I'd like us to build a six-axis palletizing robot arm. It's for small food, feed and building-material plants that still stack sacks and boxes by hand, from one conveyor onto pallets at either side. They buy through dealers, whose fitters install the arm and look after it for years. I count on 300 a year. The control cabinet is a separate job.

It needs 2100 mm of reach and has to carry 60 kg, gripper included, taken at the tool face and braked at up to 1.5 g. I want at least 130°/s on the three big axes and 200°/s on the wrist axes, 300° of swing about the foot, and a return to the same spot within ±0.2 mm. Grippers bolt on to ISO 9409-1-80-6-M8. The supply is 400 V three-phase, 12 kW. The plants are dusty and get splashed, so the hand should be IP54. The ends of travel must satisfy ISO 10218-1, and a full-speed run into one mustn't write off the arm. The foot, with its sockets, has to fit on a plinth 550 mm wide and 800 mm long. Keep the arm under 650 kg, because that's what the dealers' cranes manage. A fitter must be able to change any motor while the arm stays bolted to the floor.

Build cost should stay around €18,000, parts and labour. We're a machine shop with a small assembly hall. There's no money for hard tooling, and two fitters will put these together.

**Design reasoning**

The load comes first. Sixty kilograms braked at 1.5 g pulls with 60 × 9.81 × 2.5 = 1,470 N, so I design for 1,500 N at the tool face. I split the reach into 150 mm from axis 1 to axis 2, 916 mm of upper arm, and a forearm 1,020 mm long that stands 170 mm off axis 3. Stretched, that gives 150 + 916 + 1,034 = 2,100 mm to the wrist centre. The tool face is another 195 mm out.

**What the shoulder has to hold**

Axis 2 has the hardest work. With my estimated link masses and everything stretched level, it holds (110 × 0.46 + 69 × 0.936 + 28 × 1.656 + 12 × 2.006 + 60 × 2.145) × 9.81 = about 3,080 N m. A 35 N m motor through 121:1 gives 35 × 121 × 0.8 = 3,390 N m, and the reducer is rated for 3,700. Braking at 1.5 g asks at most 2.5 times the holding torque, 7,700 N m, against a peak of 8,400; as the links slow less than the tool face, it's nearer 6,500.

The usual relief is to put axis 3's drive at the shoulder and work the elbow through a rod. Motor and reducer weigh about 43 kg, so this would save 43 × 0.916 × 9.81 = 386 N m, an eighth of the load. It would cost a rod, a crank and their bearings, and the linkage would limit the fold. Axis 2 manages without it, so motor 3 sits on the elbow.

I carry the upper arm on one side only. A fork would need a second bearing at each joint, bored in line with the first. The cycloidal reducers of axes 2 and 3 already have angular bearings, and the forearm lies back in the turret's middle plane. With the hand in that plane, the payload therefore acts only 37 mm from the mounting face of reducer 2. The open side of the arm is left for cables.

The speeds set the ratios. At 3,000 rpm, 130°/s allows at most 138:1, and the stock 121:1 gives 148°/s. Axis 4 may have 90:1 and gets 81:1, for 222°/s. The other axes work out like this:

- Axis 1 lifts nothing. It turns about 600 kg m², and 7,500 N m brings that to full speed in 0.2 s at best.
- Axis 3 holds about 1,100 N m of its rated 1,600.
- Axis 4 sees 589 N × 0.195 m = 115 N m with the hand square to the forearm, of 385.
- Axis 5 sees the same 115 N m and a little for the wrist itself, of 240.
- Axis 6 has 114 N m for boxes that hang off centre.

The crossed roller bearing in reducer 4 carries the whole forearm. The payload tilts it with 1,500 × 1.008 = 1,510 N m, and with the forearm and wrist I estimate 2,050, of 2,450 rated.

**Iron behind, aluminium in front**

Base, turret and upper arm are ductile iron, for stiffness at a low price. From the elbow outward the links are A356-T6, because each kilogram at the wrist costs axis 2 about 19 N m. All six links are sand cast. Welding would save the patterns, but the turret has seats on four sides, a gear room and a cable chamber, and all those plates would have to be cut, welded and annealed 300 times a year. Dies are out of the question. Sand asks for 1° of draft, cores for the hollows and 3 mm of stock on the seats.

The cost aim also decides the motors. Axes 1 to 3 share one 180 mm frame and flange, so one seat, one O-ring and one set of cutters serve all three. Hub covers, keepers and plates are cut by laser from sheet.

A round foot as large as my four feet reach would be 568 mm across and too wide for the plinth. With the feet on the diagonals the base is 452 mm wide. Braking tips it with about 8.7 kN m, or at worst, with the arm over a diagonal, 8,700 / 0.514 = 17 kN on one M24 bolt, which is little for that size.

**A way through for the cables**

Twelve motor cables and three earth wires must pass axis 1. With the motor on the axis they would hang outside, where sacks catch them. So reducer 1 is hollow, with a steel tube and an acetal liner of 57 mm bore, and motor 1 stands 174 mm behind. Its 26-tooth pinion drives a 90-tooth wheel, and 35:1 in the reducer makes 121:1. The spur stage comes before the reducer, so its 0.12 mm of backlash shrinks to 0.12 / 135 / 35 × 2,295 = 0.06 mm at the tool face. The pitch line runs at 12 m/s, so the gears are 16MnCr5, case hardened. A gear shop has to grind the flanks.

Rubber inserts grip the bundle on both sides of axes 1 to 4, so no plug feels the twist. A loop in the base gives axis 1 0.77 m of cable, and 175.5° over that is 228° a metre, where robot cable takes 360. Two conduits bridge shoulder and elbow. Axis 4 is hollow too. Motor 6 sits inside the wrist, and its two 4.8 mm leads wind like a clock spring behind the pivot of axis 5.

Motor 5 lies across the root of the fork and drives its strain wave reducer by a toothed belt. Placed on axis 5 itself, it would stick out sideways at the hand, among the boxes.

**Running into the end**

At 148°/s the payload alone brings ½ × 60 × (2.295 × 2.58)² = 1,050 J to the stop of axis 1, and the arm about as much again. Motor 1's rotor, which I put at 0.01 kg m², adds ½ × 0.01 × 314² = 490 J, and the 90-tooth wheel with the sun gear, about 0.1 kg m², another ½ × 0.1 × 90² = 405 J. Rubber buffers for 2,900 J would be large, and a rigid stop could break the castings or the reducer. I let one cheap piece yield. On axis 1 a hard dog bends a soft S355 lever that lies in a pocket on the base. On axes 2 and 3 cast dogs crush aluminium cups. After a crash the fitter renews one piece with one screw.

The lever is the least certain of these. Cut from 20 mm plate it would yield at 43 kN, so that 2,900 J would bend it by 2,900 / 43 = 67 mm, and at about 55 mm its tip lets the dog go. It is therefore 30 mm thick. It yields fully at about 5.9 kN m, or 65 kN at the dog, and stops the dog in 2,900 / 65 = 45 mm. Its fulcrum then presses on the pocket with 65 × 171 / 80 = 139 kN, so the iron round the pocket is 26 mm thick and runs into the clamping pads beside it. The dog's tooth takes the 65 kN 18.5 mm from its root, which is 1.2 kN m or about 640 MPa there, so its 42CrMo4 has to be quenched and tempered. The steel hardens as it bends, but by how much differs from plate to plate. All this takes it that the drive lets go at the blow. At its peak it would push on with 7,500 / 0.219 = 34 kN, and the dog would need 2,900 / (65 − 34) = 94 mm. How fast the cabinet must cut the torque has to be worked out, for the cups too. Before release a crash test must show that the dog doesn't slip past, that its tooth stays straight and that the base holds.

**Putting it together**

Two fitters can build elbow, forearm and wrist on the bench while the base and turret go up. Base, cable tube, reducer 1 and turret come first. The harness is pulled up through axis 1 while its keeper can still be reached. Drives 1 and 2 follow, then the upper arm, elbow and forearm, then the rest of the harness and the covers. Six M16 threads in the base take lifting eyes. Pins through reamed holes set the zeros of axes 1 to 5.

Motors 1 to 4 stand outside on four screws each, and those of axes 2 and 3 draw their input gears out with them. Motor 5 comes out of the fork's side once the covers are off. Motor 6 is the awkward one: tool flange and reducer 6 come off first, and the wrist pivot has to be drawn out to free the leads, though the arm stays on the floor.

**Check against the brief**

The model below doesn't show room for the output seals of reducers 5 and 6. That holds up its release, and has to be settled before the reducers are ordered.

- Reach: met, 2,100 mm to the wrist centre. The tool face gets to 2,295 mm. An upper arm of 910 mm would miss by 6 mm; the longer one costs axis 2 about 10 N m.
- 60 kg at 1.5 g: met by calculation for the drives' peaks (axes 3 to 5 need at most 2,750 of 4,000, 290 of 1,000 and 305 of 568 N m) and for reducer 4's bearing; the other bearings and the castings are to be tested. Axis 2 has only a tenth in hand when it holds the stretched arm, and that on estimated masses, so the links must be weighed and the sum redone before release. A load centred more than about 200 mm beyond the tool face overruns axis 5's rating when held out level, and from 180 mm its peak at 1.5 g.
- Speed: met, 148 and at least 222°/s, with axes 1 to 4 at the motors' top speed. Lifting the full load that fast at full stretch would take 3,080 × 2.58 / 0.8 = 9.9 kW from a 5.5 kW motor, so axis 2 can do that only in short bursts, which are to be tested.
- Swing: met, 351° between the stops.
- ±0.2 mm: to be tested.
- Tool flange: met, to the standard's sizes: six M8 on 80 mm, 100 mm spigot, 50 mm recess, 8 mm pin hole.
- 400 V: met. 12 kW: to be tested on a real cycle, since the motors' ratings add up to 17.6 kW and seldom all work at full power together.
- IP54 at the hand: missed until the seals of axes 5 and 6 are settled and axis 5's zero hole is plugged, then to be tested. It has O-rings, a sealed pivot bearing and gasketed covers, but no lip seal of its own at axes 5 and 6, so there it depends on the bought reducers. The 6 mm zero hole of axis 5 opens under the cable cover and needs a plug, which isn't in the model yet. Reducers 5 and 6 are listed with output seals; whether these fit the drawn length has to be worked out from the maker's drawing. The base is open underneath and relies on a closed floor plate.
- ISO 10218-1 and the crash: to be tested. All the stops rest on hand sums, and by these the lever of axis 1 stops the dog in 45 of the 55 mm that it has, if the drive is cut at once. Axes 4 to 6 have no mechanical stops and rely on the controller's limits.
- Plinth: met, 452 × 673 mm with the sockets.
- Mass: to be weighed; the target is 527 kg.
- Motor changes with the arm bolted down: met, but the arm must be propped or slung while any of motors 2 to 5, with its brake, is out.
- €18,000: not costed; parts prices and fitters' hours have to be added up before release. Sand castings, the shared motor frame, laser-cut plates and stock reducers serve it.
- Years of service: not shown. The lives of reducers, belt and cables have to be worked out for a real stacking cycle.

design.py (build123d, millimetres) builds the pieces and their assembly, and ends with product, the parts list, where each made piece names the folder of its shop programs. Its other words: bodies: what moves as one, the first standing still; joins: how the copies of a body hold; joints: a tree, each at 0 in the pose drawn; stops: copies that meet at the end of a range; couples: gears, screws, belts and cables; cables: drawn only; order: each copy with the way it comes from, and how far; show: about six seconds of the product at work; stands: false if it is held, hung or bolted down; mounted: what a wall, door or bench holds; yearly: how many are made in a year; spec: the ratings, loads, sizes and flows of such a product; drives: what moves each axis; tools: tool points with their payload; unit: two parts of one bought reducer or screw. Part 1 of 5:

FILE: design.py
"""LJ2100-60 six-axis handling and palletizing arm: 2100 mm reach, 60 kg payload. It faces -x."""

import functools
import math
from collections import namedtuple

from build123d import *


# ---------------------------------------------------------------- axes and pose
SHOULDER_AHEAD, SHOULDER_HIGH = 150, 615  # axis 2 from axis 1 and from the floor
ARM_LENGTH = 916  # axis 2 to axis 3
ELBOW_OFFSET = 170  # axis 3 to axis 4
FOREARM_LENGTH = 1020  # axis 3 to the wrist centre, along axis 4
FLANGE_OUT = 195  # wrist centre to the tool face
TURN, LEAN, PITCH, ROLL, BEND = 12, 44.7, 27.7, 4, 93

WORLD = Location()  # the turret's frame
FLOOR = Rot(0, 0, TURN)  # the base's
SHOULDER = Pos(-SHOULDER_AHEAD, 0, SHOULDER_HIGH)
ARM = SHOULDER * Rot(0, LEAN, 0)  # z runs up the arm
ELBOW = Pos((ARM * Pos(0, 0, ARM_LENGTH)).position) * Rot(0, PITCH, 0)  # -x runs along the forearm
BARREL = ELBOW * Pos(0, 0, ELBOW_OFFSET)  # on axis 4
FORE = BARREL * Rot(-ROLL, 0, 0)
HAND = FORE * Pos(-FOREARM_LENGTH, 0, 0) * Rot(0, -BEND, 0)  # at the wrist centre, -x runs to the tool

STOCK, DRAFT, COVER_DRAFT = 3, 1, 1.5  # machining stock on the castings, and their draft in degrees
SLOPE = math.tan(math.radians(DRAFT))
LEAD = 0.8  # lead-in chamfer of seats and spigots
RING_LEAD = (2.5, 30)  # depth and angle of the lead-in where an O-ring slides in; no chamfer mill is more pointed
PLAY = 0.06  # taken off the diameter of a spigot that slides into its seat
PILOT_PLAY, MOTOR_PLAY = 0.03, 0.02  # taken off the pilots that line a motor up with its reducer: the large reducers', and those of the motors and of reducer 6
# A reducer's pilot centres its link alone, and the dowel beside it only clocks: on axes 1 to 3 it stands in a radial slot, on axes 5 and 6 it has a diamond head.
DOWEL_PLAY, DOWEL_ROOM = 0.04, 1  # play across the slot or the head's lands, and room at each end of the slot
DIAMOND, DIAMOND_SHANK, DIAMOND_LONG, DIAMOND_LAND = 6, 4, 7, 1.8  # diameters of head and shank, length of each, width of a land
# Each support bearing has one ring pressed and one that slides, with room endwise, so that only the reducer's own bearing locates the joint.
GRIP, SHAFT_GRIP, SLIP, FLOAT = 0.04, 0.02, 0.03, 0.5  # interference in aluminium and on a ground shaft, play on a pivot, room endwise
SQUEEZED, GROOVE_WIDE = 0.78, {1.5: 2, 2: 2.5, 3: 4}  # O-ring grooves: depth as a share of the cord, width by cord
UP, DOWN, FAR, NEAR, REAR, FRONT = (0, 0, 1), (0, 0, -1), (0, 1, 0), (0, -1, 0), (1, 0, 0), (-1, 0, 0)

# ISO metric threads and ISO 4762 screws: pitch, clearance hole, head, counterbore, key
Metric = namedtuple("Metric", "pitch clear head sink key")
METRIC = {
    3: Metric(0.5, 3.4, 5.5, 6.5, 2.5), 4: Metric(0.7, 4.5, 7, 8, 3), 5: Metric(0.8, 5.5, 8.5, 10, 4), 6: Metric(1, 6.6, 10, 11, 5),
    8: Metric(1.25, 9, 13, 15, 6), 10: Metric(1.5, 11, 16, 18, 8), 12: Metric(1.75, 13.5, 18, 20, 10), 16: Metric(2, 17.5, 24, 26, 14),
}
WASHER = {5: (10, 1), 10: (18, 2)}  # hard washers that are captive on their screws, ISO 10644: diameter, thickness

# ---------------------------------------------------------------- bought drives
# frame, flat of the body, flange corners, flange, pilot and its height, bolt circle, screw, shaft and its length,
# key width and depth in the hub, end thread, stator and body length, encoder cap and its height, place of the power plug
Motor = namedtuple("Motor", "frame flat corners flange pilot rise pcd screw shaft out key key_deep end stator length cap cap_high plug")
MOTOR_MAIN = Motor(180, 116, 226, 20, 114.3, 3, 200, 12, 35, 79, 10, 3.3, 12, 165, 217, 92, 40, 143)
MOTOR_1 = MOTOR_MAIN._replace(stator=177, length=229, plug=155)
MOTOR_3 = MOTOR_MAIN._replace(plug=194)
MOTOR_4 = Motor(130, 84, 165, 12, 110, 4, 145, 8, 22, 55, 6, 2.8, 6, 126, 152, 76, 22, 108)
MOTOR_5 = Motor(80, 50, 104, 10, 70, 3, 90, 5, 19, 35, 6, 2.8, 6, 105, 142, 56, 28, 0)
MOTOR_6 = Motor(60, 38, 80, 8, 50, 3, 70, 5, 14, 30, 5, 2.3, 5, 85, 120, 50, 24, 0)

# Solid cycloidal reducers of axes 2 and 3, from the seat of the case's flange: flange and its height, bolt circle, pilot,
# body and its depth, carrier and its height, its bolt circle and screws, radius of its dowel and its three crank bores, their diameter,
# O-ring round them, motor face, end of the input gear
Cycloid = namedtuple("Cycloid", "flange flange_high pcd pilot body deep carrier out out_pcd out_n dowel crank ring motor gear_end")
REDUCER_2 = Cycloid(290, 24, 268, 246, 236, 79, 220, 39, 180, 18, 65, 20, 155, -117, 17)
REDUCER_3 = Cycloid(244, 24, 220, 196, 188, 60, 170, 40, 136, 12, 45, 14, 110, -98, 21)
CASE_SCREWS, PILOT_DEEP, INPUT_SLEEVE, CRANK_ANGLES = 16, 16, 50, [60, 180, 300]
RATIO_1, RATIO_2, RATIO_3, RATIO_4, RATIO_5, RATIO_6 = 35, 121, 121, 37, 100, 80

# ---------------------------------------------------------------- end stops and zero holes
# The stops of axes 1 to 3: turret round from ahead, upper arm back from upright, forearm up from square
STOP_1, STOPS_2, STOPS_3 = 175.5, (-90, 82), (-62, 87)
# Each stop takes the stretched arm at full speed with its payload (ISO 10218-1) by the yielding of one cheap piece, which is renewed after a crash.
DOG_WIDE, DOG_INNER, DOG_SUNK, DOG_HEAD, DOG_TOOTH, DOG_SCREW = 84, 176, 20, 19.5, 204, (203, 28)  # width, inner radius, pocket, head, inner radius of the tooth, place of a screw
LEVER_TIP, LEVER_KNEE, LEVER_FULCRUM, LEVER_END, LEVER_Z, LEVER_THICK = 207, 262, 310, 390, 213, 30
LEVER_NOSE, LEVER_HALF, LEVER_TAIL, LEVER_FLANK = 3, 25, 9, 16  # half widths, and the angle of the flank that the dog meets
LEVER_MOUTH, LEVER_WAIST, LEVER_WALL = 298, 350, 26  # the pocket's open end, where it narrows, and the iron round it
# Axes 2 and 3: two cups of soft aluminium stand on the flanks of a cast lug, and a cast dog of the other link crushes them
# Axis 2 brings 1640 J, 2750 J with its rotor and the fall; a cup takes 90 kN over 35 mm, 3100 J. Axis 3 brings 405 J and 860 J; a cup takes 55 kN over 20 mm, 1100 J.
# diameter, wall, length, radius and y of its axis, angle of the lug back from up, angle from there to each cup's mouth, lean of the lug's flanks
Cup = namedtuple("Cup", "d wall long radius y angle spread lean")
CUP_2, CUP_3, CUP_FLOOR = Cup(38, 5, 56, 175, 47, 190, 27, DRAFT), Cup(28, 4, 34, 145, 128, 180, 23, 0), 4
# To set an encoder's zero, a pin is passed through a reamed hole in each of the two links: radius and angle of the holes.
# They meet with axes 1, 4 and 5 straight, the upper arm 16 degrees forward and the forearm 8 degrees down from square. Axis 6 has two dimples.
ZERO_1, ZERO_2, ZERO_3, ZERO_4, ZERO_5 = (218, -25), (168, -16), (177, 8), (96, -15), 60.5
ZERO_PIN, WRIST_ZERO_PIN = 8, 6

# ---------------------------------------------------------------- base and axis 1
BARREL_FOOT, BARREL_TOP, BARREL_HIGH, BASE_WALL = 199, 191, 150, 14  # radii, height, wall
NECK, BASE_TOP, DECK_UNDER = 154, 184, 134
FOOT_HIGH, FOOT_BLEND, FOOT_WIDE, FOOT_OUT, FOOT_BEVEL = 21, 38, 144, 284, 36  # four feet on the diagonals
FLOOR_PCD, JACK_PCD, JACK_ASIDE = 514, 490, 11
EYE_THREAD, EYE_SEAT, EYE_DEEP, BOX_EYE = 16, 40, 24, (380, 185)  # swivel lifting eyes M16x20
BOX_HIGH, BOX_BACK, BOX_HALF, BOX_NECK, BOX_STEP, BOX_WALL = 208, 410, 220, 115, 302, 10
PAD_X, PAD_Y, PAD_SIZE, PAD_TOP = 310, 68, (56, 48), 240
POST, POST_TOP = 26, 206
HARNESS_Z, CLAMP_X, CLAMP_BORE, CLAMP_STUD = 84, 152, 56, 10
WINDOW_WIDE, WINDOW_HIGH, WINDOW_Z = 290, 136, 104
PLATE_WIDE, PLATE_HIGH, PLATE_THICK, GASKET = 330, 176, 6, 1.5
TUBE_1, TUBE_1_BORE, TUBE_1_FLANGE, TUBE_1_PCD, TUBE_1_SUNK, TUBE_1_THICK = 70, 62, 100, 84, 6, 14
TUBE_1_TOP, LINER, LINER_BORE = 349, 61, 57
INSERT_1, INSERT_1_Z, INSERT_1_DEEP, INSERT_1_HOLE = 76, 354, 14, 64  # seat of the turret's insert, and the hole in its shoulder
KEEPER_1, KEEPER_1_PCD, KEEPER_1_ANGLES, KEEPER_1_THICK, SQUEEZE = 102, 88, [-72, 0, 72], 6, 2  # an insert is so much longer than its seat
CRANK_1, CRANK_1_PCD, CRANK_1_ANGLES, DRAIN_Z = 36, 160, [90, 210, 330], 168
CASE_1, CASE_1_UNDER, CASE_1_BODY, CASE_1_PCD = 404, 186, 330, 372
CARRIER_1, CARRIER_1_TOP, CARRIER_1_PCD = 290, 276, 230
TURRET_BOLT_ANGLES = [s * a for a in range(40, 141, 20) for s in (1, -1)]
MODULE_1, WHEEL_1_TEETH, PINION_1_TEETH = 3, 90, 26
WHEEL_1_Z, WHEEL_1_WIDE, WHEEL_1_BORE, WHEEL_1_PCD = 290, 30, 86, 108
BEARING_1, BEARING_1_Z, SEAL_1 = (80, 100, 10), 324, (70, 90, 10)
MOTOR_1_X = MODULE_1 * (WHEEL_1_TEETH + PINION_1_TEETH) / 2

# ---------------------------------------------------------------- turret and axis 2
TURRET_UNDER, TURRET_RIM, RIM_TOP, LEDGE_TOP, DOME, DOME_TOP, TURRET_WALL = 246, 232, 286, 313, 172, 365, 16
TURRET_ROOF = 22
GEAR_BOSS, SHELF, SHELF_UNDER, SHELF_TOP = 78, 186, 373, 396
CHEEK, CHEEK_NEAR, CHEEK_FAR, CHEEK_FRONT = 156, -72, 37, -210
CHEEK_BOSS, CHEEK_BOSS_Y, MOTOR_WELL = 140, -89, 236
CHEEK_LUG, CHEEK_LUG_Y, STOP_LUG_2_Y = 26, -66, 68
CABLE_PORT, CABLE_PORT_AT = 44, (-124, 433)
MOTOR_2_Y = CHEEK_FAR + REDUCER_2.motor
MOTOR_WALL, INPUT_SEAL = 34, (50, 72, 8)

# ---------------------------------------------------------------- upper arm
HUB_2, HUB_2_NEAR, HUB_2_FAR, WELL_2, WELL_2_RIM = 161, 68, 150, 230, 165
HUB_3, HUB_3_NEAR, HUB_3_FAR, WELL_3, WELL_3_RIM = 131, 146, 228, 182, 244
ARM_WALL, ARM_WEB, WELL_LIP = 9, 22, 20
# along the arm, half width, near and far face, chamfer on the near side
ARM_ROWS = [(50, 148, 71, 146, 6), (115, 125, 76, 157, 14), (180, 106, 89, 175, 24), (260, 98, 100, 193, 29), (390, 96, 113, 209, 29),
            (520, 93, 126, 222, 29), (656, 91, 138, 234, 29), (746, 95, 145, 240, 29), (816, 107, 149, 238, 26), (881, 122, 151, 224, 16)]
JIG_HOLES_2, JIG_HOLES_3 = 296, 244  # pitch of the threads that hold the arm on the machine and on the crane
ARM_DOG_FAR, ZERO_BOSS_Y = 130, 72
DOG_BACK_AT = (-98, 112, 102)  # inner face of the thick wall behind the front dog of axis 2
FLANK_BOSS_AT = (-104, 158, 259)  # top of the round boss on the front flank
PANEL, FITTING_HOLE = 4, 50.5  # hub covers and harness brackets take one M50 conduit fitting

# ---------------------------------------------------------------- elbow, axes 3 and 4
DRUM, DRUM_FAR, DRUM_NEAR = 153, 112, 0
MOTOR_3_Y = DRUM_FAR + REDUCER_3.motor
BARREL_4, BARREL_4_FRONT, BARREL_4_BACK = 113, -222, -114
MOTOR_4_X, MOTOR_4_PAD = -100, 20
LIP_FAR, STOP_LUG_3_Y = 74, 142
INSERT_4, INSERT_4_DEEP, INSERT_4_HOLE, CRANK_4, CRANK_4_R = 36, 12, 30, 12, 52
KEEPER_4_PCD, KEEPER_4_TURN, KEEPER_4_THICK = 52, 60, 4
CASE_4, CASE_4_FLANGE, CASE_4_BODY, CASE_4_BACK, CASE_4_PCD = 206, 30, 176, -174, 192
CASE_4_SCREWS, ROLLER_4, ROLLER_4_PCD = 16, 12, 160
CARRIER_4, CARRIER_4_FACE, CARRIER_4_PCD = 160, -248, 140
COLLAR, COLLAR_LONG, SEAL_4_OUT = 208, 23, (160, 180, 10)
MODULE_4, WHEEL_4_TEETH, PINION_4_TEETH = 1.5, 81, 37
WHEEL_4_X, WHEEL_4_WIDE, WHEEL_4_BORE, WHEEL_4_PCD = -160, 17, 55, 72
BEARING_4, BEARING_4_X, SEAL_4 = (50, 65, 7), -138, (40, 52, 7)
TUBE_4, TUBE_4_BORE, TUBE_4_FLANGE, TUBE_4_PCD, TUBE_4_SUNK, TUBE_4_THICK, TUBE_4_END = 40, 34, 70, 59, 8, 13, -118.5
MOTOR_4_Y = -MODULE_4 * (WHEEL_4_TEETH + PINION_4_TEETH) / 2

# ---------------------------------------------------------------- forearm and wrist
FOREARM_FLANGE, FOREARM_FLANGE_THICK, FOREARM_TUBE, FOREARM_WALL = 176, 16, 130, 8
FLUTE, FLUTE_END = 23, -360
TUBE_BOSS_X, TUBE_BOSS_Y = (-690, -548), 26
# A hatch in the tube's far side carries the split clamp that holds the cables against the twist of axis 4
HATCH_5_X, HATCH_5_Y, HATCH_5, HATCH_5_PAD, HATCH_5_PITCH = -630, 70, (76, 48), (108, 64), (92, 40)
CLAMP_5, CLAMP_5_AT, CLAMP_5_PITCH, CLAMP_5_WIDE, CLAMP_5_THICK, CLAMP_5_GAP = 24, (-655, 44, 0), 34, 44, 12, 1
# The two connectors of motor 6 under the cable cover differ in their threads, so that neither plug enters the other's socket:
# M17x1 for power and brake, M12x1 to IEC 61076-2-101 for the encoder. Thread, body, length of the plug, pitch of the foot's screws, z
Coupling = namedtuple("Coupling", "thread body long pitch z")
POWER_6, SIGNAL_6 = Coupling(17, 21, 38, 30, 20), Coupling(12, 15, 34, 24, -20)
PLUG_6_X, PLUG_6_FRONT, PLUG_6_BACK, PLUG_6_THREAD, PLUG_6_LUG = -905, 22, 8, 9, 3
FLARE_ROWS = [(-660, 65, 65), (-690, 67, 65), (-720, 73, 65), (-745, 84, 65.5), (-770, 98, 65.5), (-800, 106, 65)]  # x, half width, half height
FORK_HALF, FORK_RING, FORK_WALL, FORK_THROAT = 68, 85, 7, -866
FORK_NEAR, FORK_NEAR_IN, FORK_FAR_IN, FORK_FAR = -112, -86, 88, 118
NEAR_FLOOR, FAR_FLOOR = -98, 102
NEAR_COVER_HIGH, FAR_COVER_HIGH, COVER_WALL = 20, 25, 4
COVER_PANEL, COVER_RAMP, COVER_SCREWS_IN = 4, 8, (48, 40)  # the raised middle of the cable cover, and its side screws from axis 5 and motor 5
BELT_PITCH, BELT_TEETH, BELT_WIDE, PULLEY_TEETH, PULLEY_Y = 5, 113, 15, 30, 109.5
WRIST_X = -FOREARM_LENGTH
MOTOR_5_X = WRIST_X + BELT_PITCH * (BELT_TEETH - PULLEY_TEETH) / 2
MOTOR_5_PLATE = 6
CASE_5, CASE_5_FLANGE, CASE_5_BODY, CASE_5_PCD, OUTPUT_5, OUTPUT_5_Y, OUTPUT_5_PCD = 152, 10, 126, 140, 100, 54, 62
PIVOT_BEARING, PIVOT_PILOT, PIVOT_FLANGE, PIVOT_THICK, PIVOT_PCD, PIVOT_BORE = (70, 90, 10), 91, 110, 6, 101, 44
# The leads of motor 6 wind on a drum on the pivot's end, and a clip on the wrist holds their other end
LEAD_6, LEAD_6_APART, LEAD_6_BEND, COIL_LOOSE = 4.8, 6, 17.5, 51
GUIDE, GUIDE_BORE, GUIDE_END, GUIDE_LIP, GUIDE_GAP, GUIDE_TURN, GUIDE_ANGLES = 69, 48, -35, 12, 65, 135, [90, 230]
CLIP_AT, CLIP_BAND, CLIP_WALL, CLIP_TAB, LEAD_BRACKET_THICK = (-48, -35, 0), 9, 2, 13, 2
LEAD_BRACKET_WIDE, LEAD_BRACKET_FOOT, LEAD_BRACKET_PITCH, LEAD_BRACKET_TOE = 24, 7.5, 16, 11
WRIST_HUB, WRIST_NEAR, WRIST_FAR, WRIST_NOSE, NOSE_BORE = 67, -84, 58, 110, 92
CASE_6, CASE_6_PCD, CASE_6_SCREWS, CASE_6_NOSE, CASE_6_PILOT = 134, 123, 16, 113, 100
ADAPTER_THICK, ADAPTER_SPIGOT, ADAPTER_RECESS, CASE_6_FLANGE, CASE_6_LONG, OUTPUT_6, OUTPUT_6_LONG = 12, 6, 5, 21, 48, 90, 52
# The tool face is ISO 9409-1-80-6-M8: pitch circle, spigot h8 and its height, recess H7 and its depth
TOOL_PCD, TOOL_SPIGOT, TOOL_SPIGOT_HIGH, TOOL_RECESS, TOOL_RECESS_DEEP = 80, 100, 6, 50, 8
TOOL_PLAY = 0.03  # the middle of h8
OUTPUT_6_PCD, OUTPUT_6_START = 66, 15


# ================================================================ sketches
def corner(before, at, after):
    """Where an outline enters and leaves a corner (u, v, size), and the middle of its arc: a size over 0 rounds it, under 0 chamfers it."""
    p, size = Vector(*at[:2]), at[2] if len(at) > 2 else 0
    a, b = (Vector(*before[:2]) - p).normalized(), (Vector(*after[:2]) - p).normalized()
    if size <= 0:
        return p - a * size, None, p - b * size
    half = math.acos(a.dot(b)) / 2
    run = size / math.tan(half)
    return p + a * run, p + (a + b).normalized() * (size / math.sin(half) - size), p + b * run


def corners(points):
    return [corner(points[k - 1], p, points[(k + 1) % len(points)]) for k, p in enumerate(points)]


def outline(points, plane=Plane.XY):
    """A closed sketch through corners (u, v) or (u, v, size) on a plane."""
    edges, marks = [], corners(points)
    for (start, middle, end), (onward, _, _) in zip(marks, marks[1:] + marks[:1]):
        if middle is not None:
            edges.append(Edge.make_three_point_arc(start, middle, end))
        elif (end - start).length > 1e-6:
            edges.append(Edge.make_line(start, end))
        if (onward - end).length > 1e-6:
            edges.append(Edge.make_line(end, onward))
    return plane * Face(Wire(edges))


def oblong(wide, high, radius, at=(0, 0)):
    return [(at[0] + i * wide / 2, at[1] + k * high / 2, radius) for i, k in ((-1, -1), (1, -1), (1, 1), (-1, 1))]


def both_sides(half):
    """An outline from its half on one side of the u axis."""
    return half + [(p[0], -p[1], *p[2:]) for p in half[::-1]]


def plan(z):
    return Plane.XY.offset(z)


def side(y):
    """Sketch plane with u = x and v = z."""
    return Plane.XZ.offset(-y)


def across(x):
    """Sketch plane with u = y and v = z."""
    return Plane.YZ.offset(x)


def facing(at, out):
    """A frame at a point, with its z along a direction."""
    z = Vector(out).normalized()
    x = Vector(FAR if abs(z.X) > 0.99 else REAR)
    return Plane(at, x_dir=x - z * x.dot(z), z_dir=z).location


def turned(points, at=(0, 0, 0), out=UP):
    """The half section (radius, height) and the axis of a revolve."""
    frame = Plane(facing(at, out))
    return outline(points, Plane(frame.origin, frame.x_dir, -frame.y_dir)), Axis(at, out)


def sleeve(outer, start, end, inner=0, edge=0):
    """Half section of a cylinder or ring, from diameters."""
    return [(inner / 2, start), (outer / 2, start, edge), (outer / 2, end, edge), (inner / 2, end)]


def circle_of(at, out, pcd, angles, start=0):
    """Points on a bolt circle; angles is a list or a number of even steps."""
    angles = [start + 360 * k / angles for k in range(angles)] if isinstance(angles, int) else angles
    return [(facing(at, out) * Rot(0, 0, a) * Pos(pcd / 2, 0, 0)).position for a in angles]


def hull(x0, r0, x1, r1, plane):
    """Two circles on the u axis and the tangents between them."""
    sine = (r0 - r1) / (x1 - x0)
    a, b = [(x + r * sine, r * math.sqrt(1 - sine ** 2)) for x, r in ((x0, r0), (x1, r1))]
    low_a, low_b = (a[0], -a[1]), (b[0], -b[1])
    return plane * Face(Wire([Edge.make_line(a, b), Edge.make_three_point_arc(b, (x1 + r1, 0), low_b),
                              Edge.make_line(low_b, low_a), Edge.make_three_point_arc(low_a, (x0 - r0, 0), a)]))


# ================================================================ cast shapes, shared with the foundry's tooling
# What the pattern forms, and the room that each core takes out of it. The aluminium castings are heat treated to T6 before they are machined.
Casting = namedtuple("Casting", "outside rooms")


def drawn(sketch, pull, up, down=0):
    """A sketch on the parting, drawn so far along the pull and so far against it, with draft."""
    with BuildPart() as body:
        for way, far in ((Vector(pull), up), (-Vector(pull), down)):
            if far:
                prism = Solid.extrude(sketch.face(), way * far)
                add(prism.draft([f for f in prism.faces() if abs(f.normal_at().dot(way)) < 0.5], Plane(sketch.face().center(), z_dir=way), DRAFT))
    return body.part


def beyond(at, out, pull, reach=600):
    """What lies outside a face that has a ridge on the parting, at this point, and falls away from it by the draft."""
    plane = Plane(at, x_dir=out, z_dir=Vector(out).cross(Vector(pull)))
    section = outline([(0, 0), (-reach * SLOPE, -reach), (reach, -reach), (reach, reach), (-reach * SLOPE, reach)], plane.offset(-reach))
    return Solid.extrude(section, plane.z_dir * 2 * reach)


def drum(d, start, end, at, out, pull, edge=0, both=False):
    """A cylinder that lies on the parting, with draft on its end or on both."""
    parting = Plane(at, x_dir=out, z_dir=pull)
    with BuildPart() as body:
        revolve(outline([(start - both, 0), (end + 1, 0), (end + 1, d / 2), (start - both, d / 2)], parting), Axis(at, out), 180)
        add([beyond(along(at, out, end), out, pull)] + [beyond(along(at, out, start), -Vector(out), pull)] * both, mode=Mode.SUBTRACT)
        if edge:
            fillet(body.edges().filter_by(GeomType.ELLIPSE), edge)
        add(body.part.rotate(Axis(at, out), 180))
    return body.part


def peg(d, start, end):
    """Half section of a boss that stands along the pull."""
    return [(0, start), (d / 2, start), (d / 2 - SLOPE * abs(end - start), end), (0, end)]


def cast_piece(casting, milled, drilled=()):
    """drilled: the holes that are made in a jig."""
    with BuildPart() as piece:
        add(casting.outside)
        for room in casting.rooms:
            add(room, mode=Mode.SUBTRACT)
        machine(milled)
        machine(drilled, JIG_POINT)
    return piece.part


# ================================================================ machined features, shared with the machine programs
# A flat ring from inner to d, with what stands up to "above" over it taken away; open: nothing stands near its rim
Facing = namedtuple("Facing", "name at out d inner above open", defaults=(0, STOCK, False))
# A flat field inside an outline (points in the frame of facing(at, out))
Field = namedtuple("Field", "name at out points above open", defaults=(STOCK, False))
# A round seat with a lead-in, from its mouth; cast: the hole that is there before; inner: the hole in its floor; lead: depth and angle
Seat = namedtuple("Seat", "name at out d deep cast inner lead", defaults=(0, (LEAD, 45)))
# Holes from their mouths. kind: drill, tap or ream; sink: diameter and depth of a counterbore; through: no drill point is left
Holes = namedtuple("Holes", "name spots out d deep kind sink through pitch", defaults=("drill", None, False, None))
# The blind slot for a dowel of diameter d, from its mouth; way: the direction in which it leaves room
DowelSlot = namedtuple("DowelSlot", "name at out way d deep")
# The groove of an O-ring in a flat face, by the ring's bore and cord
Groove = namedtuple("Groove", "name at out bore cord")
POINT, JIG_POINT = 140, 118  # angle of the drills' points on mill and lathe, and on the drill press


def tapped(name, spots, out, d, deep, through=False, pitch=None):
    return Holes(name, spots, out, d, deep, "tap", None, through, pitch or METRIC[d].pitch)


def cleared(name, spots, out, screw, deep, sunk=0):
    return Holes(name, spots, out, METRIC[screw].clear, deep, "drill", (METRIC[screw].sink, sunk) if sunk else None, True)


def reamed(name, spots, out, d, deep, through=False):
    return Holes(name, spots, out, d, deep, "ream", None, through)


def pilot_hole(holes):
    """Diameter and full depth of the drill that goes first."""
    if holes.kind == "tap":
        return round(holes.d - holes.pitch, 1), holes.deep + (1 if holes.through else math.ceil(2.5 * holes.pitch))
    if holes.kind == "ream":
        return holes.d - 0.15, holes.deep + 1
    return holes.d, holes.deep + (1 if holes.through else 0)


def slot_rim(slot, inset=0):
    """Outline of a dowel's slot, with u along its way."""
    wide = slot.d + DOWEL_PLAY - 2 * inset
    return oblong(wide + 2 * DOWEL_ROOM, wide, wide / 2)


def tool_bodies(cut, point):
    """What a machined feature takes away."""
    if isinstance(cut, DowelSlot):
        return [Solid.extrude(outline(slot_rim(cut), Plane(cut.at, cut.way, cut.out).offset(-cut.deep)), Vector(cut.out) * (cut.deep + 1))]
    if isinstance(cut, Field):
        return [Solid.extrude(outline(cut.points, Plane(facing(cut.at, cut.out))), Vector(cut.out) * (cut.above + 1))]
    if isinstance(cut, Facing):
        section, spots = sleeve(cut.d, 0, cut.above + 1, cut.inner), [cut.at]
    elif isinstance(cut, Groove):
        middle, wide = cut.bore + cut.cord, GROOVE_WIDE[cut.cord]
        section, spots = sleeve(middle + wide, -SQUEEZED * cut.cord, 1, middle - wide), [cut.at]
    elif isinstance(cut, Seat):
        r, (lead, angle) = cut.d / 2, cut.lead
        section, spots = [(0, -cut.deep), (r, -cut.deep), (r, -lead), (r + lead * math.tan(math.radians(angle)), 0), (0, 0)], [cut.at]
    else:
        (core, deep), r, spots = pilot_hole(cut), cut.d / 2, cut.spots
        if cut.through:
            section = [(0, -deep), (r, -deep)]
        else:
            section = [(0, -deep - core / 2 / math.tan(math.radians(point / 2))), (core / 2, -deep)]
            section += {"drill": [], "tap": [(core / 2, -cut.deep), (r, -cut.deep)], "ream": [(r, -deep)]}[cut.kind]
        if cut.sink:
            r = cut.sink[0] / 2
            section += [(cut.d / 2, -cut.sink[1]), (r, -cut.sink[1])]
        section += [(r, 1), (0, 1)]
    body = Solid.revolve(outline(section, Plane.XZ), 360, Axis.Z)
    return [body.moved(facing(spot, cut.out)) for spot in spots]


def machine(cuts, point=POINT):
    """Takes a list of machined features out of the part that is being built."""
    for cut in cuts:
        add(tool_bodies(cut, point), mode=Mode.SUBTRACT)


def threads(cuts):
    return [{"male": False, "d": h.d, "pitch": h.pitch, "from": list(Vector(p)), "to": list(Vector(p) - Vector(h.out) * h.deep)}
            for h in cuts if isinstance(h, Holes) and h.kind == "tap" for p in h.spots]


MOTOR_RINGS = {180: (130, 3), 130: (116, 3), 60: (54, 1.5)}  # O-rings under the motors' flanges, by frame


def motor_seat(motor, at, out, cast, deep, through=False):
    """Pilot bore, O-ring groove and four tapped holes for a servo motor's flange."""
    return [Seat("motor pilot", at, out, motor.pilot, motor.rise + 2, cast, cast), Groove("motor O-ring", at, out, *MOTOR_RINGS[motor.frame]),
            tapped("motor screws", circle_of(at, out, motor.pcd, 4, 45), out, motor.screw, deep, through)]


def along(at, out, distance):
    return tuple(Vector(at) + Vector(out) * distance)


def earth_point(at, out):
    """M5 thread for an earth lug; the face round it is left bare."""
    return tapped("earth screw", [at], out, 5, 11)


def grease_ports(ports):
    """Passages (name, mouth, way out, depth), each with an M10x1 thread for a taper plug to DIN 906."""
    return [cut for name, at, out, deep in ports for cut in (Holes(name, [at], out, 9, deep), tapped(name, [at], out, 10, 11, pitch=1))]


# ================================================================ base
PLATE_SPOTS = [(i * (PLATE_WIDE / 2 - 10), k * (PLATE_HIGH / 2 - 10)) for i in (-1, 0, 1) for k in (-1, 1)]
DOWEL_1 = circle_of((0, 0, BASE_TOP), UP, 160, [0])
# Lifting: the threads in the feet take jack screws, fork brackets or eyes. For the crane, axis 1 is turned until the upper arm stands upright over the box, with the forearm folded down;
# four slings then hang from a spreader to eyes in the two front feet and the two corners of the box
JACK_SCREWS = circle_of((0, 0, FOOT_HIGH), UP, JACK_PCD, [45 + JACK_ASIDE, 135 - JACK_ASIDE, 225 + JACK_ASIDE, 315 - JACK_ASIDE])
BOX_EYES = [(BOX_EYE[0], s * BOX_EYE[1], BOX_HIGH) for s in (1, -1)]
# The grease of axis 1 goes in at the turret's roof, down through the reducer's crank bores, and out at the base's neck
DRAIN_1 = (0, CRANK_1_PCD / 2 + 10, BASE_TOP)
BASE_PORTS = [("axis 1 outlet", (0, NECK, DRAIN_Z), FAR, NECK - DRAIN_1[1])]
PAD_HOLES = tapped("clamping holes, plugged afterwards", [(PAD_X, s * PAD_Y, PAD_TOP) for s in (1, -1)], UP, 10, PAD_TOP - BOX_HIGH + BOX_WALL, True, 1)
LEVER_SCREW = tapped("stop lever screw", [(LEVER_FULCRUM, 0, LEVER_Z)], UP, 8, 15)
LEVER_POCKET = Field("stop lever pocket", (0, 0, LEVER_Z), UP, both_sides([(LEVER_MOUTH - 8, LEVER_HALF, 6.5), (LEVER_WAIST, LEVER_HALF, 20), (LEVER_END + 0.5, LEVER_TAIL + 0.5, 7)]), PAD_TOP - LEVER_Z)
POST_AT = Rot(0, 0, ZERO_1[1]) * Pos(ZERO_1[0], 0, 0)
BASE_EARTH = tapped("earth point", [(-BARREL_TOP - 1, 0, 130)], FRONT, 12, 18)
BASE_JIG = [
    tapped("lifting and jack threads", JACK_SCREWS, UP, EYE_THREAD, FOOT_HIGH + STOCK, True),
    tapped("lifting threads", BOX_EYES, UP, EYE_THREAD, EYE_DEEP),
    PAD_HOLES,
    tapped("connector plate screws", [(BOX_BACK, u, WINDOW_Z + v) for u, v in PLATE_SPOTS], REAR, 5, BOX_WALL + 6),
    tapped("harness clamp", [(CLAMP_X, 0, DECK_UNDER)], DOWN, 6, CLAMP_STUD + 2),
    BASE_EARTH,
    *grease_ports(BASE_PORTS),
]
BASE_UNDER = [Field("sole", (92, 0, 0), DOWN, oblong(642, 460, 0), open=True)]
BASE_ABOVE = [
    Facing("reducer face", (0, 0, BASE_TOP), UP, 2 * NECK + 4, LINER_BORE - 4, open=True),
    Seat("cable tube seat", (0, 0, BASE_TOP), UP, TUBE_1_FLANGE, TUBE_1_SUNK, LINER_BORE, LINER_BORE),
    tapped("carrier screws", circle_of((0, 0, BASE_TOP), UP, CARRIER_1_PCD, 12, 15), UP, 16, 30),
    tapped("cable tube screws", circle_of((0, 0, BASE_TOP - TUBE_1_SUNK), UP, TUBE_1_PCD, 4, 45), UP, 5, 12),
    Groove("carrier O-ring", (0, 0, BASE_TOP), UP, 265, 3),  # every hole in the deck lies between these two rings, and none opens into the base
    Groove("cable tube O-ring", (0, 0, BASE_TOP - TUBE_1_SUNK), UP, 68, 2),
    reamed("carrier dowel", DOWEL_1, UP, 12, 15),
    Holes("grease way", [DRAIN_1], UP, 12, BASE_TOP - DRAIN_Z + 5),
    LEVER_POCKET,
    LEVER_SCREW,
]
BASE_FEET = [
    Holes("floor bolts M24", circle_of((0, 0, FOOT_HIGH), UP, FLOOR_PCD, 4, 45), UP, 25, FOOT_HIGH, through=True),
    reamed("floor dowels", circle_of((0, 0, FOOT_HIGH), UP, JACK_PCD, [135 + JACK_ASIDE, 225 - JACK_ASIDE]), UP, 12, FOOT_HIGH, True),
    reamed("zero hole", [(POST_AT * Pos(0, 0, POST_TOP)).position], UP, ZERO_PIN, 15),
]


def box_plan(wall):
    """The connector box from above: a neck and a wide head."""
    return both_sides([(120 - 2 * wall, BOX_NECK - wall), (BOX_STEP + wall * 0.7, BOX_NECK - wall, 18 + wall), (BOX_STEP + 30 + wall * 0.7, BOX_HALF - wall, 22 - wall), (BOX_BACK - wall, BOX_HALF - wall, 16 - wall)])


@functools.cache
def base_casting():
    """Parted at the sole."""
    foot = both_sides([(140, FOOT_WIDE / 2), (FOOT_OUT - FOOT_BEVEL, FOOT_WIDE / 2, 4), (FOOT_OUT, FOOT_WIDE / 2 - FOOT_BEVEL, 4)])
    with BuildPart() as feet:
        with PolarLocations(0, 4, 45):
            add(drawn(outline(foot, plan(-STOCK)), UP, 100))
        revolve(*turned([(100, -STOCK), (340, -STOCK), (340, FOOT_HIGH), (BARREL_FOOT + 3, FOOT_HIGH, FOOT_BLEND),
                         (BARREL_TOP - 2, 100), (100, 100)]), mode=Mode.INTERSECT)
        for at in JACK_SCREWS:  # flat seats for the eyes
            revolve(*turned([(0, 0), (EYE_SEAT / 2, 0), (EYE_SEAT / 2 + 1, 10), (0, 10)], at), mode=Mode.SUBTRACT)
    with BuildPart() as box:
        add(drawn(outline(box_plan(0), plan(-STOCK)), UP, BOX_HIGH + STOCK))
        fillet(box.faces().sort_by(Axis.Z)[-1].edges(), 5)
        extrude(outline([(100, 140), (186, 140), (PAD_X - 46, BOX_HIGH + 1), (100, BOX_HIGH + 1)], side(0)), 200, both=True, mode=Mode.SUBTRACT)
    with BuildPart() as room:
        add(drawn(outline(box_plan(BOX_WALL), plan(-STOCK)), UP, BOX_HIGH - BOX_WALL + STOCK))
        fillet(room.faces().sort_by(Axis.Z)[-1].edges(), 4)
        extrude(outline([(90, 124), (190, 124), (PAD_X - 38, BOX_HIGH), (90, BOX_HIGH)], side(0)), 200, both=True, mode=Mode.SUBTRACT)
        revolve(*turned([(0, -STOCK), (BARREL_FOOT - BASE_WALL, -STOCK), (BARREL_TOP - BASE_WALL, DECK_UNDER, 10), (140, DECK_UNDER, 8), (132, DECK_UNDER + 8, 8),
                         (96, DECK_UNDER + 8, 8), (82, 158, 8), (LINER_BORE / 2, 158, 6), (LINER_BORE / 2, BASE_TOP + STOCK), (0, BASE_TOP + STOCK)]))
        # bosses under the lifting threads, behind the earth point and under the stop lever's screw
        for x, y, z in BOX_EYES:
            add(drawn(outline(oblong(52, 56, 18, (x + 8, math.copysign(abs(y) + 10, y))), plan(z)), DOWN, EYE_DEEP + 15), mode=Mode.SUBTRACT)
        add(drawn(outline(oblong(56, 28, 12, (-BARREL_TOP, 0)), plan(DECK_UNDER + 1)), DOWN, 20), mode=Mode.SUBTRACT)
        add(drawn(outline(oblong(36, 36, 12, (LEVER_FULCRUM, 0)), plan(BOX_HIGH)), DOWN, 20), mode=Mode.SUBTRACT)
    with BuildPart() as window:
        extrude(outline(oblong(WINDOW_WIDE, WINDOW_HIGH, 12, (0, WINDOW_Z)), across(BOX_BACK)), 20, dir=FRONT)
    with BuildPart() as base:
        revolve(*turned([(0, -STOCK), (BARREL_FOOT, -STOCK), (BARREL_TOP, BARREL_HIGH, 3), (NECK + 1, BARREL_HIGH, 4), (NECK, BASE_TOP + STOCK), (0, BASE_TOP + STOCK)]))
        add([feet.part, box.part])
        fillet([e for e in base.edges(Select.NEW) if e.center().X > 100 and abs(abs(e.center().Y) - BOX_NECK) < 3 and e.center().Z > 60], 10)
        for s in (1, -1):
            add(drawn(outline(oblong(*PAD_SIZE, 3, (PAD_X, s * PAD_Y)), plan(BOX_HIGH - 6)), UP, PAD_TOP - BOX_HIGH + 6))
            fillet(base.edges(Select.NEW), 3)
        add(POST_AT * drawn(outline(oblong(POST, POST, 5), plan(130)), UP, POST_TOP - 130))
        block = both_sides([(LEVER_MOUTH, LEVER_HALF + LEVER_WALL), (LEVER_WAIST, LEVER_HALF + LEVER_WALL, 30), (BOX_BACK - 6, LEVER_TAIL + LEVER_WALL - 5, 14)])
        add(drawn(outline(block, plan(BOX_HIGH - 2)), UP, PAD_TOP - BOX_HIGH + 2))  # holds the stop lever
        extrude(outline(oblong(PLATE_WIDE + 4, PLATE_HIGH + 4, 10, (0, WINDOW_Z)), across(BOX_BACK)), 8, dir=FRONT)  # upright seat of the connector plate
    return Casting(base.part, [room.part, window.part])


def make_base():
    return cast_piece(base_casting(), BASE_UNDER + BASE_ABOVE, BASE_JIG + BASE_FEET)


# ================================================================ turret
def on_axis_2(y):
    return (-SHOULDER_AHEAD, y, SHOULDER_HIGH)


def cycloid_room(reducer, seat, belly):
    """Half section of the cast room for a solid reducer, along y; it widens to the radius belly under the screws."""
    wall, mouth, room = seat + reducer.motor + MOTOR_WALL, reducer.pilot / 2 - STOCK, reducer.pilot / 2 + 2
    face = seat + reducer.motor - STOCK
    return [(0, face), (28, face), (28, wall), (belly, wall, 8), (belly, seat - 44, 6), (room, seat - 32, 6), (room, seat - PILOT_DEEP - 1), (mouth, seat - PILOT_DEEP + 4),
            (mouth, seat + STOCK), (0, seat + STOCK)]


def cycloid_seat(reducer, at):
    return [Facing("reducer face", at, FAR, reducer.flange + 14, reducer.pilot - 10),
            Seat("reducer pilot", at, FAR, reducer.pilot, PILOT_DEEP + 2, reducer.pilot - 2 * STOCK, reducer.pilot, RING_LEAD),
            tapped("reducer screws", circle_of(at, FAR, reducer.pcd, CASE_SCREWS, 180 / CASE_SCREWS), FAR, 10, 25)]


def cup_seats(cup):
    """Where the two crush cups stand on their lug, about the joint's axis."""
    lean = math.radians(cup.lean)
    return [Rot(0, cup.angle + way * cup.spread, 0) * facing((-way * cup.long, cup.y, cup.radius), (way * math.cos(lean), math.sin(lean), 0)) for way in (-1, 1)]


def cup_screws(cup, frame):
    return [tapped("stop cup screw", [at.position], tuple(Plane(at).z_dir), 6, 14) for at in (frame * seat for seat in cup_seats(cup))]


def cup_lug(cup, inner, outer):
    """Outline at y = 0 of the lug between two crush cups: it reaches so far inside and outside their axes."""
    back = cup.long - cup.y * math.tan(math.radians(cup.lean))
    spots = [(Rot(0, cup.angle + way * cup.spread, 0) * Pos(-way * back, 0, cup.radius + out)).position for way, out in ((-1, -inner), (-1, outer), (1, outer), (1, -inner))]
    return outline([(p.X, p.Z, 2) for p in spots], side(0))


def stop_dogs(cup, turns, ring, shape, root, touch):
    """The two dogs that strike a lug's cups when it has turned so far: stretches of a ring (radius, y), cut to a shape (u from the face, radius).
    Their draft starts at y = root, and their faces are radial at y = touch."""
    dogs, off = [], -SLOPE * abs(touch - root)
    for turn, way in zip(sorted(turns), (-1, 1)):
        with BuildPart() as dog:
            revolve(*turned(ring, out=FAR))
            add(Rot(0, cup.angle + way * cup.spread + turn, 0) * drawn(outline([(way * (off + u), *rest) for u, *rest in shape], side(root)), FAR, 70, 70), mode=Mode.INTERSECT)
        dogs.append(dog.part)
    return dogs


def input_side(at):
    """Motor seat and seal seat of axes 2 and 3."""
    return [Facing("motor face", at, NEAR, MOTOR_MAIN.corners + 1, 50), *motor_seat(MOTOR_MAIN, at, NEAR, 56, 23),
            Seat("seal seat", along(at, NEAR, -MOTOR_MAIN.rise - 2), NEAR, INPUT_SEAL[1], INPUT_SEAL[2] + 2, 56, 56)]


def on_dome(x, y):
    """A point of the turret's roof, which falls away from the parting, and the way out there."""
    return (x, y, DOME_TOP - 1 - SLOPE * abs(y)), (0, math.copysign(SLOPE, y), 1)


TURRET_BOLTS = cleared("case screws", circle_of((0, 0, LEDGE_TOP), UP, CASE_1_PCD, TURRET_BOLT_ANGLES), UP, 12, LEDGE_TOP - TURRET_UNDER, 15)
BRACKET_PITCH, BRACKET_FOOT, BRACKET_RISE = 40, 24, 52
TURRET_BRACKET = Plane((0, 84, DOME_TOP), REAR, UP).location
CASE_1_DOWEL = circle_of((0, 0, TURRET_UNDER), UP, CASE_1_PCD, [90])
TURRET_PORTS = [("axis 1 fill", *on_dome(60, -110), TURRET_ROOF), ("axis 1 vent", *on_dome(60, 110), TURRET_ROOF),
                ("axis 2 fill", along(on_axis_2(-22), REAR, CHEEK - 0.5), REAR, 21)]
ZERO_LUG = SHOULDER * Rot(0, ZERO_2[1], 0) * Pos(0, 0, ZERO_2[0])
TURRET_BRACKET_SCREWS = tapped("bracket screws", [(TURRET_BRACKET * Pos(s * BRACKET_PITCH / 2, BRACKET_FOOT, 0)).position for s in (1, -1)], UP, 6, 14)
TURRET_EARTH = earth_point((47, 84, DOME_TOP), UP)
SEAL_1_Z = BEARING_1_Z + BEARING_1[2] + FLOAT
KEEPER_1_Z = INSERT_1_Z + INSERT_1_DEEP
KEEPER_1_SCREWS = tapped("keeper screws", circle_of((0, 0, KEEPER_1_Z), UP, KEEPER_1_PCD, KEEPER_1_ANGLES), UP, 5, 12)
INSERT_1_SEAT = [Facing("keeper face", (0, 0, KEEPER_1_Z), UP, KEEPER_1 + 3, INSERT_1 - 2 * STOCK), Facing("insert seat", (0, 0, INSERT_1_Z), UP, INSERT_1, 0, INSERT_1_DEEP)]
DOG_AT = facing((0, 0, TURRET_UNDER + DOG_SUNK), DOWN)

DOG_SPOTS = [(-DOG_SCREW[0], s * DOG_SCREW[1]) for s in (1, -1)]
TURRET_JIG = [
    TURRET_BRACKET_SCREWS,
    TURRET_EARTH,
    *cup_screws(CUP_2, SHOULDER),
    *grease_ports(TURRET_PORTS),
]
TURRET_ZEROS = [reamed("zero hole of axis 1", [(POST_AT * Pos(0, 0, TURRET_UNDER)).position], DOWN, ZERO_PIN, RIM_TOP - TURRET_UNDER, True),
                reamed("zero hole of axis 2", [(ZERO_LUG * Pos(0, CHEEK_LUG_Y, 0)).position], NEAR, ZERO_PIN, CHEEK_FAR - 12 - CHEEK_LUG_Y, True)]
TURRET_BELOW = [
    Facing("case face", (0, 0, TURRET_UNDER), DOWN, 2 * (MOTOR_1_X + GEAR_BOSS) + 4, CASE_1_BODY - 10, open=True),
    Seat("case pilot", (0, 0, TURRET_UNDER), DOWN, CASE_1_BODY, 34, CASE_1_BODY - 2 * STOCK, 2 * (DOME - TURRET_WALL), RING_LEAD),
    Facing("bearing boss", (0, 0, BEARING_1_Z), DOWN, 130, 70),
    Seat("bearing seat", (0, 0, BEARING_1_Z), DOWN, BEARING_1[1], BEARING_1[2] + FLOAT, INSERT_1, INSERT_1),
    Seat("seal seat", (0, 0, SEAL_1_Z), DOWN, SEAL_1[1], SEAL_1[2] + 2, INSERT_1, INSERT_1),
    DowelSlot("case dowel", CASE_1_DOWEL[0], DOWN, FAR, 10, 14),
    Field("stop dog pocket", tuple(DOG_AT.position), DOWN, both_sides([(-TURRET_RIM - 8, DOG_WIDE / 2, 6.5), (-DOG_INNER, DOG_WIDE / 2, 6.5)]), DOG_SUNK),
    tapped("stop dog screws", [(DOG_AT * Pos(u, v, 0)).position for u, v in DOG_SPOTS], DOWN, 12, 26),
    TURRET_ZEROS[0],
]
TURRET_ABOVE = [Field("motor 1 face", (MOTOR_1_X, 0, SHELF_TOP), UP, oblong(SHELF + 6, SHELF + 6, 0), STOCK + 1, True),
                *motor_seat(MOTOR_MAIN, (MOTOR_1_X, 0, SHELF_TOP), UP, 100, SHELF_TOP - SHELF_UNDER, True)]
TURRET_FAR = cycloid_seat(REDUCER_2, on_axis_2(CHEEK_FAR))
TURRET_NEAR = input_side(on_axis_2(MOTOR_2_Y)) + TURRET_ZEROS[1:]


@functools.cache
def turret_casting():
    """Parted at y = 0, through axis 1 and motor 1."""
    x, z, under, ring, far = -SHOULDER_AHEAD, SHOULDER_HIGH, TURRET_UNDER - STOCK, REDUCER_2.flange / 2 + 2, CHEEK_FAR - 12
    slope = math.radians(27)  # of the cheek's front, under the round
    touch = Vector(x - CHEEK * math.cos(slope), z - CHEEK * math.sin(slope))
    knee = touch.Y - (CHEEK_FRONT - touch.X) / math.tan(slope)
    with BuildSketch(side(0)) as profile:
        with BuildLine():
            FilletPolyline(touch, (CHEEK_FRONT, knee), (CHEEK_FRONT, RIM_TOP - 12), radius=170)
            Polyline((CHEEK_FRONT, RIM_TOP - 12), (x + CHEEK, RIM_TOP - 12), (x + CHEEK, z))
            ThreePointArc((x + CHEEK, z), (x, z + CHEEK), touch)
        make_face()
    with BuildPart() as cheek:
        add(drawn(profile.sketch, FAR, far, -CHEEK_NEAR))
        fillet([e for e in cheek.edges() if e.center().Z > RIM_TOP and round(e.center().Y) in (CHEEK_NEAR, far)], 5)
        revolve(*turned([(0, CHEEK_NEAR + 9), (CHEEK_BOSS + 7.5, CHEEK_NEAR + 9), (CHEEK_BOSS + 7, CHEEK_NEAR - 1), (CHEEK_BOSS + 1, CHEEK_NEAR - 3, 4),
                         (CHEEK_BOSS - 2, CHEEK_BOSS_Y, 11), (MOTOR_WELL / 2 + 3, CHEEK_BOSS_Y, 3), (MOTOR_WELL / 2, MOTOR_2_Y - STOCK), (0, MOTOR_2_Y - STOCK)], on_axis_2(0), FAR))
        revolve(*turned([(0, far - 8), (ring + 4, far - 8), (ring + 3.5, far - 0.3), (ring + 0.5, far + 0.5, 3), (ring, CHEEK_FAR + STOCK), (0, CHEEK_FAR + STOCK)], on_axis_2(0), FAR))
        half = CHEEK_LUG / 2
        add(ZERO_LUG * drawn(outline([(-half - 8, -24), (half + 8, -24), (half - 3, half, 9), (3 - half, half, 9)], side(0)), FAR, far, -CHEEK_LUG_Y))
        add(SHOULDER * drawn(cup_lug(CUP_2, 22, 23), FAR, STOP_LUG_2_Y))
    with BuildPart() as rib:
        extrude(outline([(-60, DOME_TOP - 10), (-171, DOME_TOP - 10), (-92, 545, 20), (-60, 545)], across(-30)), 30, dir=REAR)
        add(drawn(outline(oblong(24, 400, 0, (-16, 450)), side(-50)), NEAR, 130), mode=Mode.INTERSECT)
        fillet([e for e in rib.edges() if e.center().Y < -65 and e.center().Z > DOME_TOP and abs(e.tangent_at(0.5).X) < 0.5], 5)
        extrude(outline([(-43, CHEEK_NEAR + 0.2), (-27.5, CHEEK_NEAR, 13), (-27, CHEEK_NEAR - 14), (-24, CHEEK_NEAR + 4)], plan(DOME_TOP - 10)), 200, dir=UP)  # blend at its root
    with BuildPart() as shelf:
        add(drawn(outline([(MOTOR_1_X + u, v) for u, v in ((-SHELF / 2, SHELF_UNDER), (SHELF / 2, SHELF_UNDER), (SHELF / 2, SHELF_TOP + STOCK + 1), (-SHELF / 2, SHELF_TOP + STOCK + 1))], side(0)),
                  FAR, SHELF / 2, SHELF / 2))
        fillet([e for e in shelf.edges().filter_by(Axis.Z) if abs(e.center().Y) > 1], 6)
    with BuildPart() as chamber:  # the cables' way opens to the rear, and at the axis to the far side, where its level floor carries the bracket
        floor, rear = DOME_TOP - 12, KEEPER_1 / 2 + 5
        add(drawn(outline([(-176, floor), (rear, floor), (rear, 500), (-30, 500, 20), (-100, 460, 40), (-176, 460, 20)], side(0)), FAR, 10, 54))
        add(drawn(outline([(-52, floor), (rear, floor), (rear, 480), (-52, 480, 30)], side(0)), FAR, 50))
        add(drawn(outline([(-52, floor), (rear, floor), (rear, DOME_TOP + 30), (-52, DOME_TOP + 30)], side(0)), FAR, 126))
        for end in (CHEEK_NEAR - 25, far + 25):
            revolve(*turned(peg(CABLE_PORT + 2, 0, end), (CABLE_PORT_AT[0], 0, CABLE_PORT_AT[1]), FAR))
    with BuildPart() as pad:  # under the insert's keeper
        revolve(*turned(sleeve(KEEPER_1 - 1, DOME_TOP - 6, KEEPER_1_Z + STOCK)))
    with BuildPart() as turret:  # dome, gear boss, cheek, ledge and rim are blended into each other
        add(drum(2 * DOME, under, DOME_TOP - 1, (0, 0, 0), UP, FAR, 8))
        revolve(*turned(sleeve(2 * GEAR_BOSS, under, SHELF_UNDER + 5), (MOTOR_1_X, 0, 0)))
        fillet([e for e in turret.edges(Select.NEW).sort_by(Axis.X) if e.center().Z > RIM_TOP], 8)
        add(cheek.part)
        fillet([e for e in turret.edges(Select.NEW).sort_by(Axis.X) if e.center().Y < CHEEK_NEAR + 12], 10)
        for radius, top, edge, blend in ((CASE_1 / 2, LEDGE_TOP + 1, 2, 3), (TURRET_RIM, RIM_TOP + 1, 4, 4)):
            add(drum(2 * radius, under, top, (0, 0, 0), UP, FAR, edge))
            fillet([e for e in turret.edges(Select.NEW).sort_by(Axis.X) if abs(e.center().Y) > 60 and e.center().Z > RIM_TOP - 6], blend)
        add([shelf.part, rib.part])
        add([chamber.part.split(plan(DOME_TOP), Keep.BOTTOM), pad.part])
        add(drawn(outline([(-178, 408), (-197, 408, 5), (-224, 365, 20), (-226, 330), (-216, 300), (-216, RIM_TOP - 8), (-178, RIM_TOP - 8)], side(0)), FAR, 80))
        revolve(*turned([(0, 0), (31.5, 0), (30, 84, 6), (0, 84)], (CHEEK_FRONT + 2, 0, 320), FAR))
    with BuildPart() as gears:
        inner, ceiling = DOME - TURRET_WALL, DOME_TOP - TURRET_ROOF
        revolve(*turned([(0, under), (CASE_1_BODY / 2 - STOCK, under), (CASE_1_BODY / 2 - STOCK, CARRIER_1_TOP + 1, 3), (inner, CARRIER_1_TOP + 1), (inner, ceiling, 8),
                         (64, ceiling, 6), (61, BEARING_1_Z - STOCK), (INSERT_1 / 2, BEARING_1_Z - STOCK), (INSERT_1 / 2, TUBE_1_TOP + 2), (INSERT_1_HOLE / 2, TUBE_1_TOP + 2),
                         (INSERT_1_HOLE / 2, INSERT_1_Z + STOCK), (INSERT_1 / 2 - STOCK, INSERT_1_Z + STOCK), (INSERT_1 / 2 - STOCK, KEEPER_1_Z + STOCK), (0, KEEPER_1_Z + STOCK)]))
        revolve(*turned([(0, 272), (58, 272, 8), (58, 374, 6), (50, 382), (50, SHELF_TOP + STOCK + 1), (0, SHELF_TOP + STOCK + 1)], (MOTOR_1_X, 0, 0)))
    with BuildPart() as reducer:
        revolve(*turned(cycloid_room(REDUCER_2, CHEEK_FAR, CHEEK - 20), on_axis_2(0), FAR))
    return Casting(turret.part, [gears.part, chamber.part.split(plan(DOME_TOP), Keep.TOP) - pad.part, reducer.part])


def make_turret():
    return cast_piece(turret_casting(), [TURRET_BOLTS] + TURRET_BELOW + INSERT_1_SEAT + TURRET_ABOVE + TURRET_FAR + TURRET_NEAR, TURRET_JIG + [KEEPER_1_SCREWS])


# ================================================================ upper arm: origin on axis 2, axis 3 up z
Hub = namedtuple("Hub", "z radius near far well rim reducer seat")
HUBS = [Hub(0, HUB_2, HUB_2_NEAR, HUB_2_FAR, WELL_2, WELL_2_RIM, REDUCER_2, CHEEK_FAR + REDUCER_2.out),
        Hub(ARM_LENGTH, HUB_3, HUB_3_NEAR, HUB_3_FAR, WELL_3, WELL_3_RIM, REDUCER_3, DRUM_FAR + REDUCER_3.out)]
MARK_BOSS_Y = 104
ARM_BOLTS = [cleared("carrier screws", circle_of((0, h.seat + ARM_WEB, h.z), FAR, h.reducer.out_pcd, h.reducer.out_n, 180 / h.reducer.out_n), FAR, 12, ARM_WEB) for h in HUBS]
ARM_DOWELS = [DowelSlot("carrier dowel", (h.reducer.dowel, h.seat, h.z), NEAR, REAR, 12, 13) for h in HUBS]
ARM_COVER_SCREWS = [tapped("cover screws", circle_of((0, h.rim, h.z), FAR, h.well + WELL_LIP, 6), FAR, 5, 10) for h in HUBS]
ARM_NEAR = [cut for h in HUBS for cut in (Facing("hub face", (0, h.near, h.z), NEAR, h.reducer.carrier + 24, h.reducer.carrier - 10),
                                          Seat("carrier seat", (0, h.near, h.z), NEAR, h.reducer.carrier, h.seat - h.near, h.reducer.carrier - 2 * STOCK))]
ARM_FAR = [cut for h in HUBS for cut in (Facing("cover face", (0, h.rim, h.z), FAR, h.well + 2 * WELL_LIP + 4, h.well - 4),
                                         Facing("screw face", (0, h.seat + ARM_WEB, h.z), FAR, h.reducer.out_pcd + 23, h.reducer.out_pcd - 23))]
ARM_HOLD = [tapped("lifting threads", circle_of((0, h.far, h.z), FAR, pitch, 2), FAR, 10, h.far - h.near, True) for h, pitch in zip(HUBS, (JIG_HOLES_2, JIG_HOLES_3))]
ARM_EARTH = earth_point((0, HUBS[0].seat + ARM_WEB - 2, -55), FAR)
# The grease of axes 2 and 3 goes in on the motor's side, through a crank bore of the reducer, and out at the rim of the arm's hub
OUTLETS_AT = [facing((0, h.seat, h.z), FAR) * Rot(0, 0, angle) for h, angle in zip(HUBS, CRANK_ANGLES[::2])]
ARM_PORTS = [(f"axis {n} outlet", (at * Pos(h.radius, 0, ARM_WEB / 2 - 1)).position, tuple(Plane(at).x_dir), h.radius - h.reducer.dowel) for n, h, at in zip((2, 3), HUBS, OUTLETS_AT)]
ARM_WAYS = [Holes("grease way", [(at * Pos(h.reducer.dowel, 0, 0)).position], NEAR, 10, ARM_WEB / 2 + 2) for h, at in zip(HUBS, OUTLETS_AT)]
AXIS_3_IN_ARM = Pos(0, 0, ARM_LENGTH)
ARM_ZEROS = [reamed("zero hole", [at], NEAR, ZERO_PIN, 12) for at in ((0, ZERO_BOSS_Y, ZERO_2[0]), (0, MARK_BOSS_Y, ARM_LENGTH - ZERO_3[0]))]
ARM_HOLES = ARM_BOLTS + ARM_WAYS + ARM_ZEROS + ARM_COVER_SCREWS
ARM_JIG = [*ARM_HOLD, ARM_EARTH, *grease_ports(ARM_PORTS), *cup_screws(CUP_3, AXIS_3_IN_ARM),
           tapped("dress pack threads", [(s * 28, 108.5, 345) for s in (1, -1)], NEAR, 6, ARM_WALL + 2, True),
           tapped("dress pack thread", [(-39, 96, 236)], NEAR, 5, ARM_WALL + 3, True)]


def arm_section(z, half, near, far, bevel, wall=0):
    """The near and the far face have their ridge on the parting."""
    half, near, far, bevel, back = half - wall, near + wall, far - wall, max(bevel - wall / 2, 4), 12 - wall / 2
    low, high = near + 1.1 * SLOPE * (half - bevel), far - 1.1 * SLOPE * (half - back)
    right = [(half - bevel, low, 4), (half, low + bevel, 4), (half, high - back, 6), (half - back, high, 6)]
    return outline([(0, near)] + right + [(0, far)] + [(-u, v, r) for u, v, r in right[::-1]], plan(z))


def hub_pad(h):
    """Diameters of a hub's machined faces: round the carrier and under the cover."""
    return h.reducer.carrier + 20, h.well + 2 * WELL_LIP
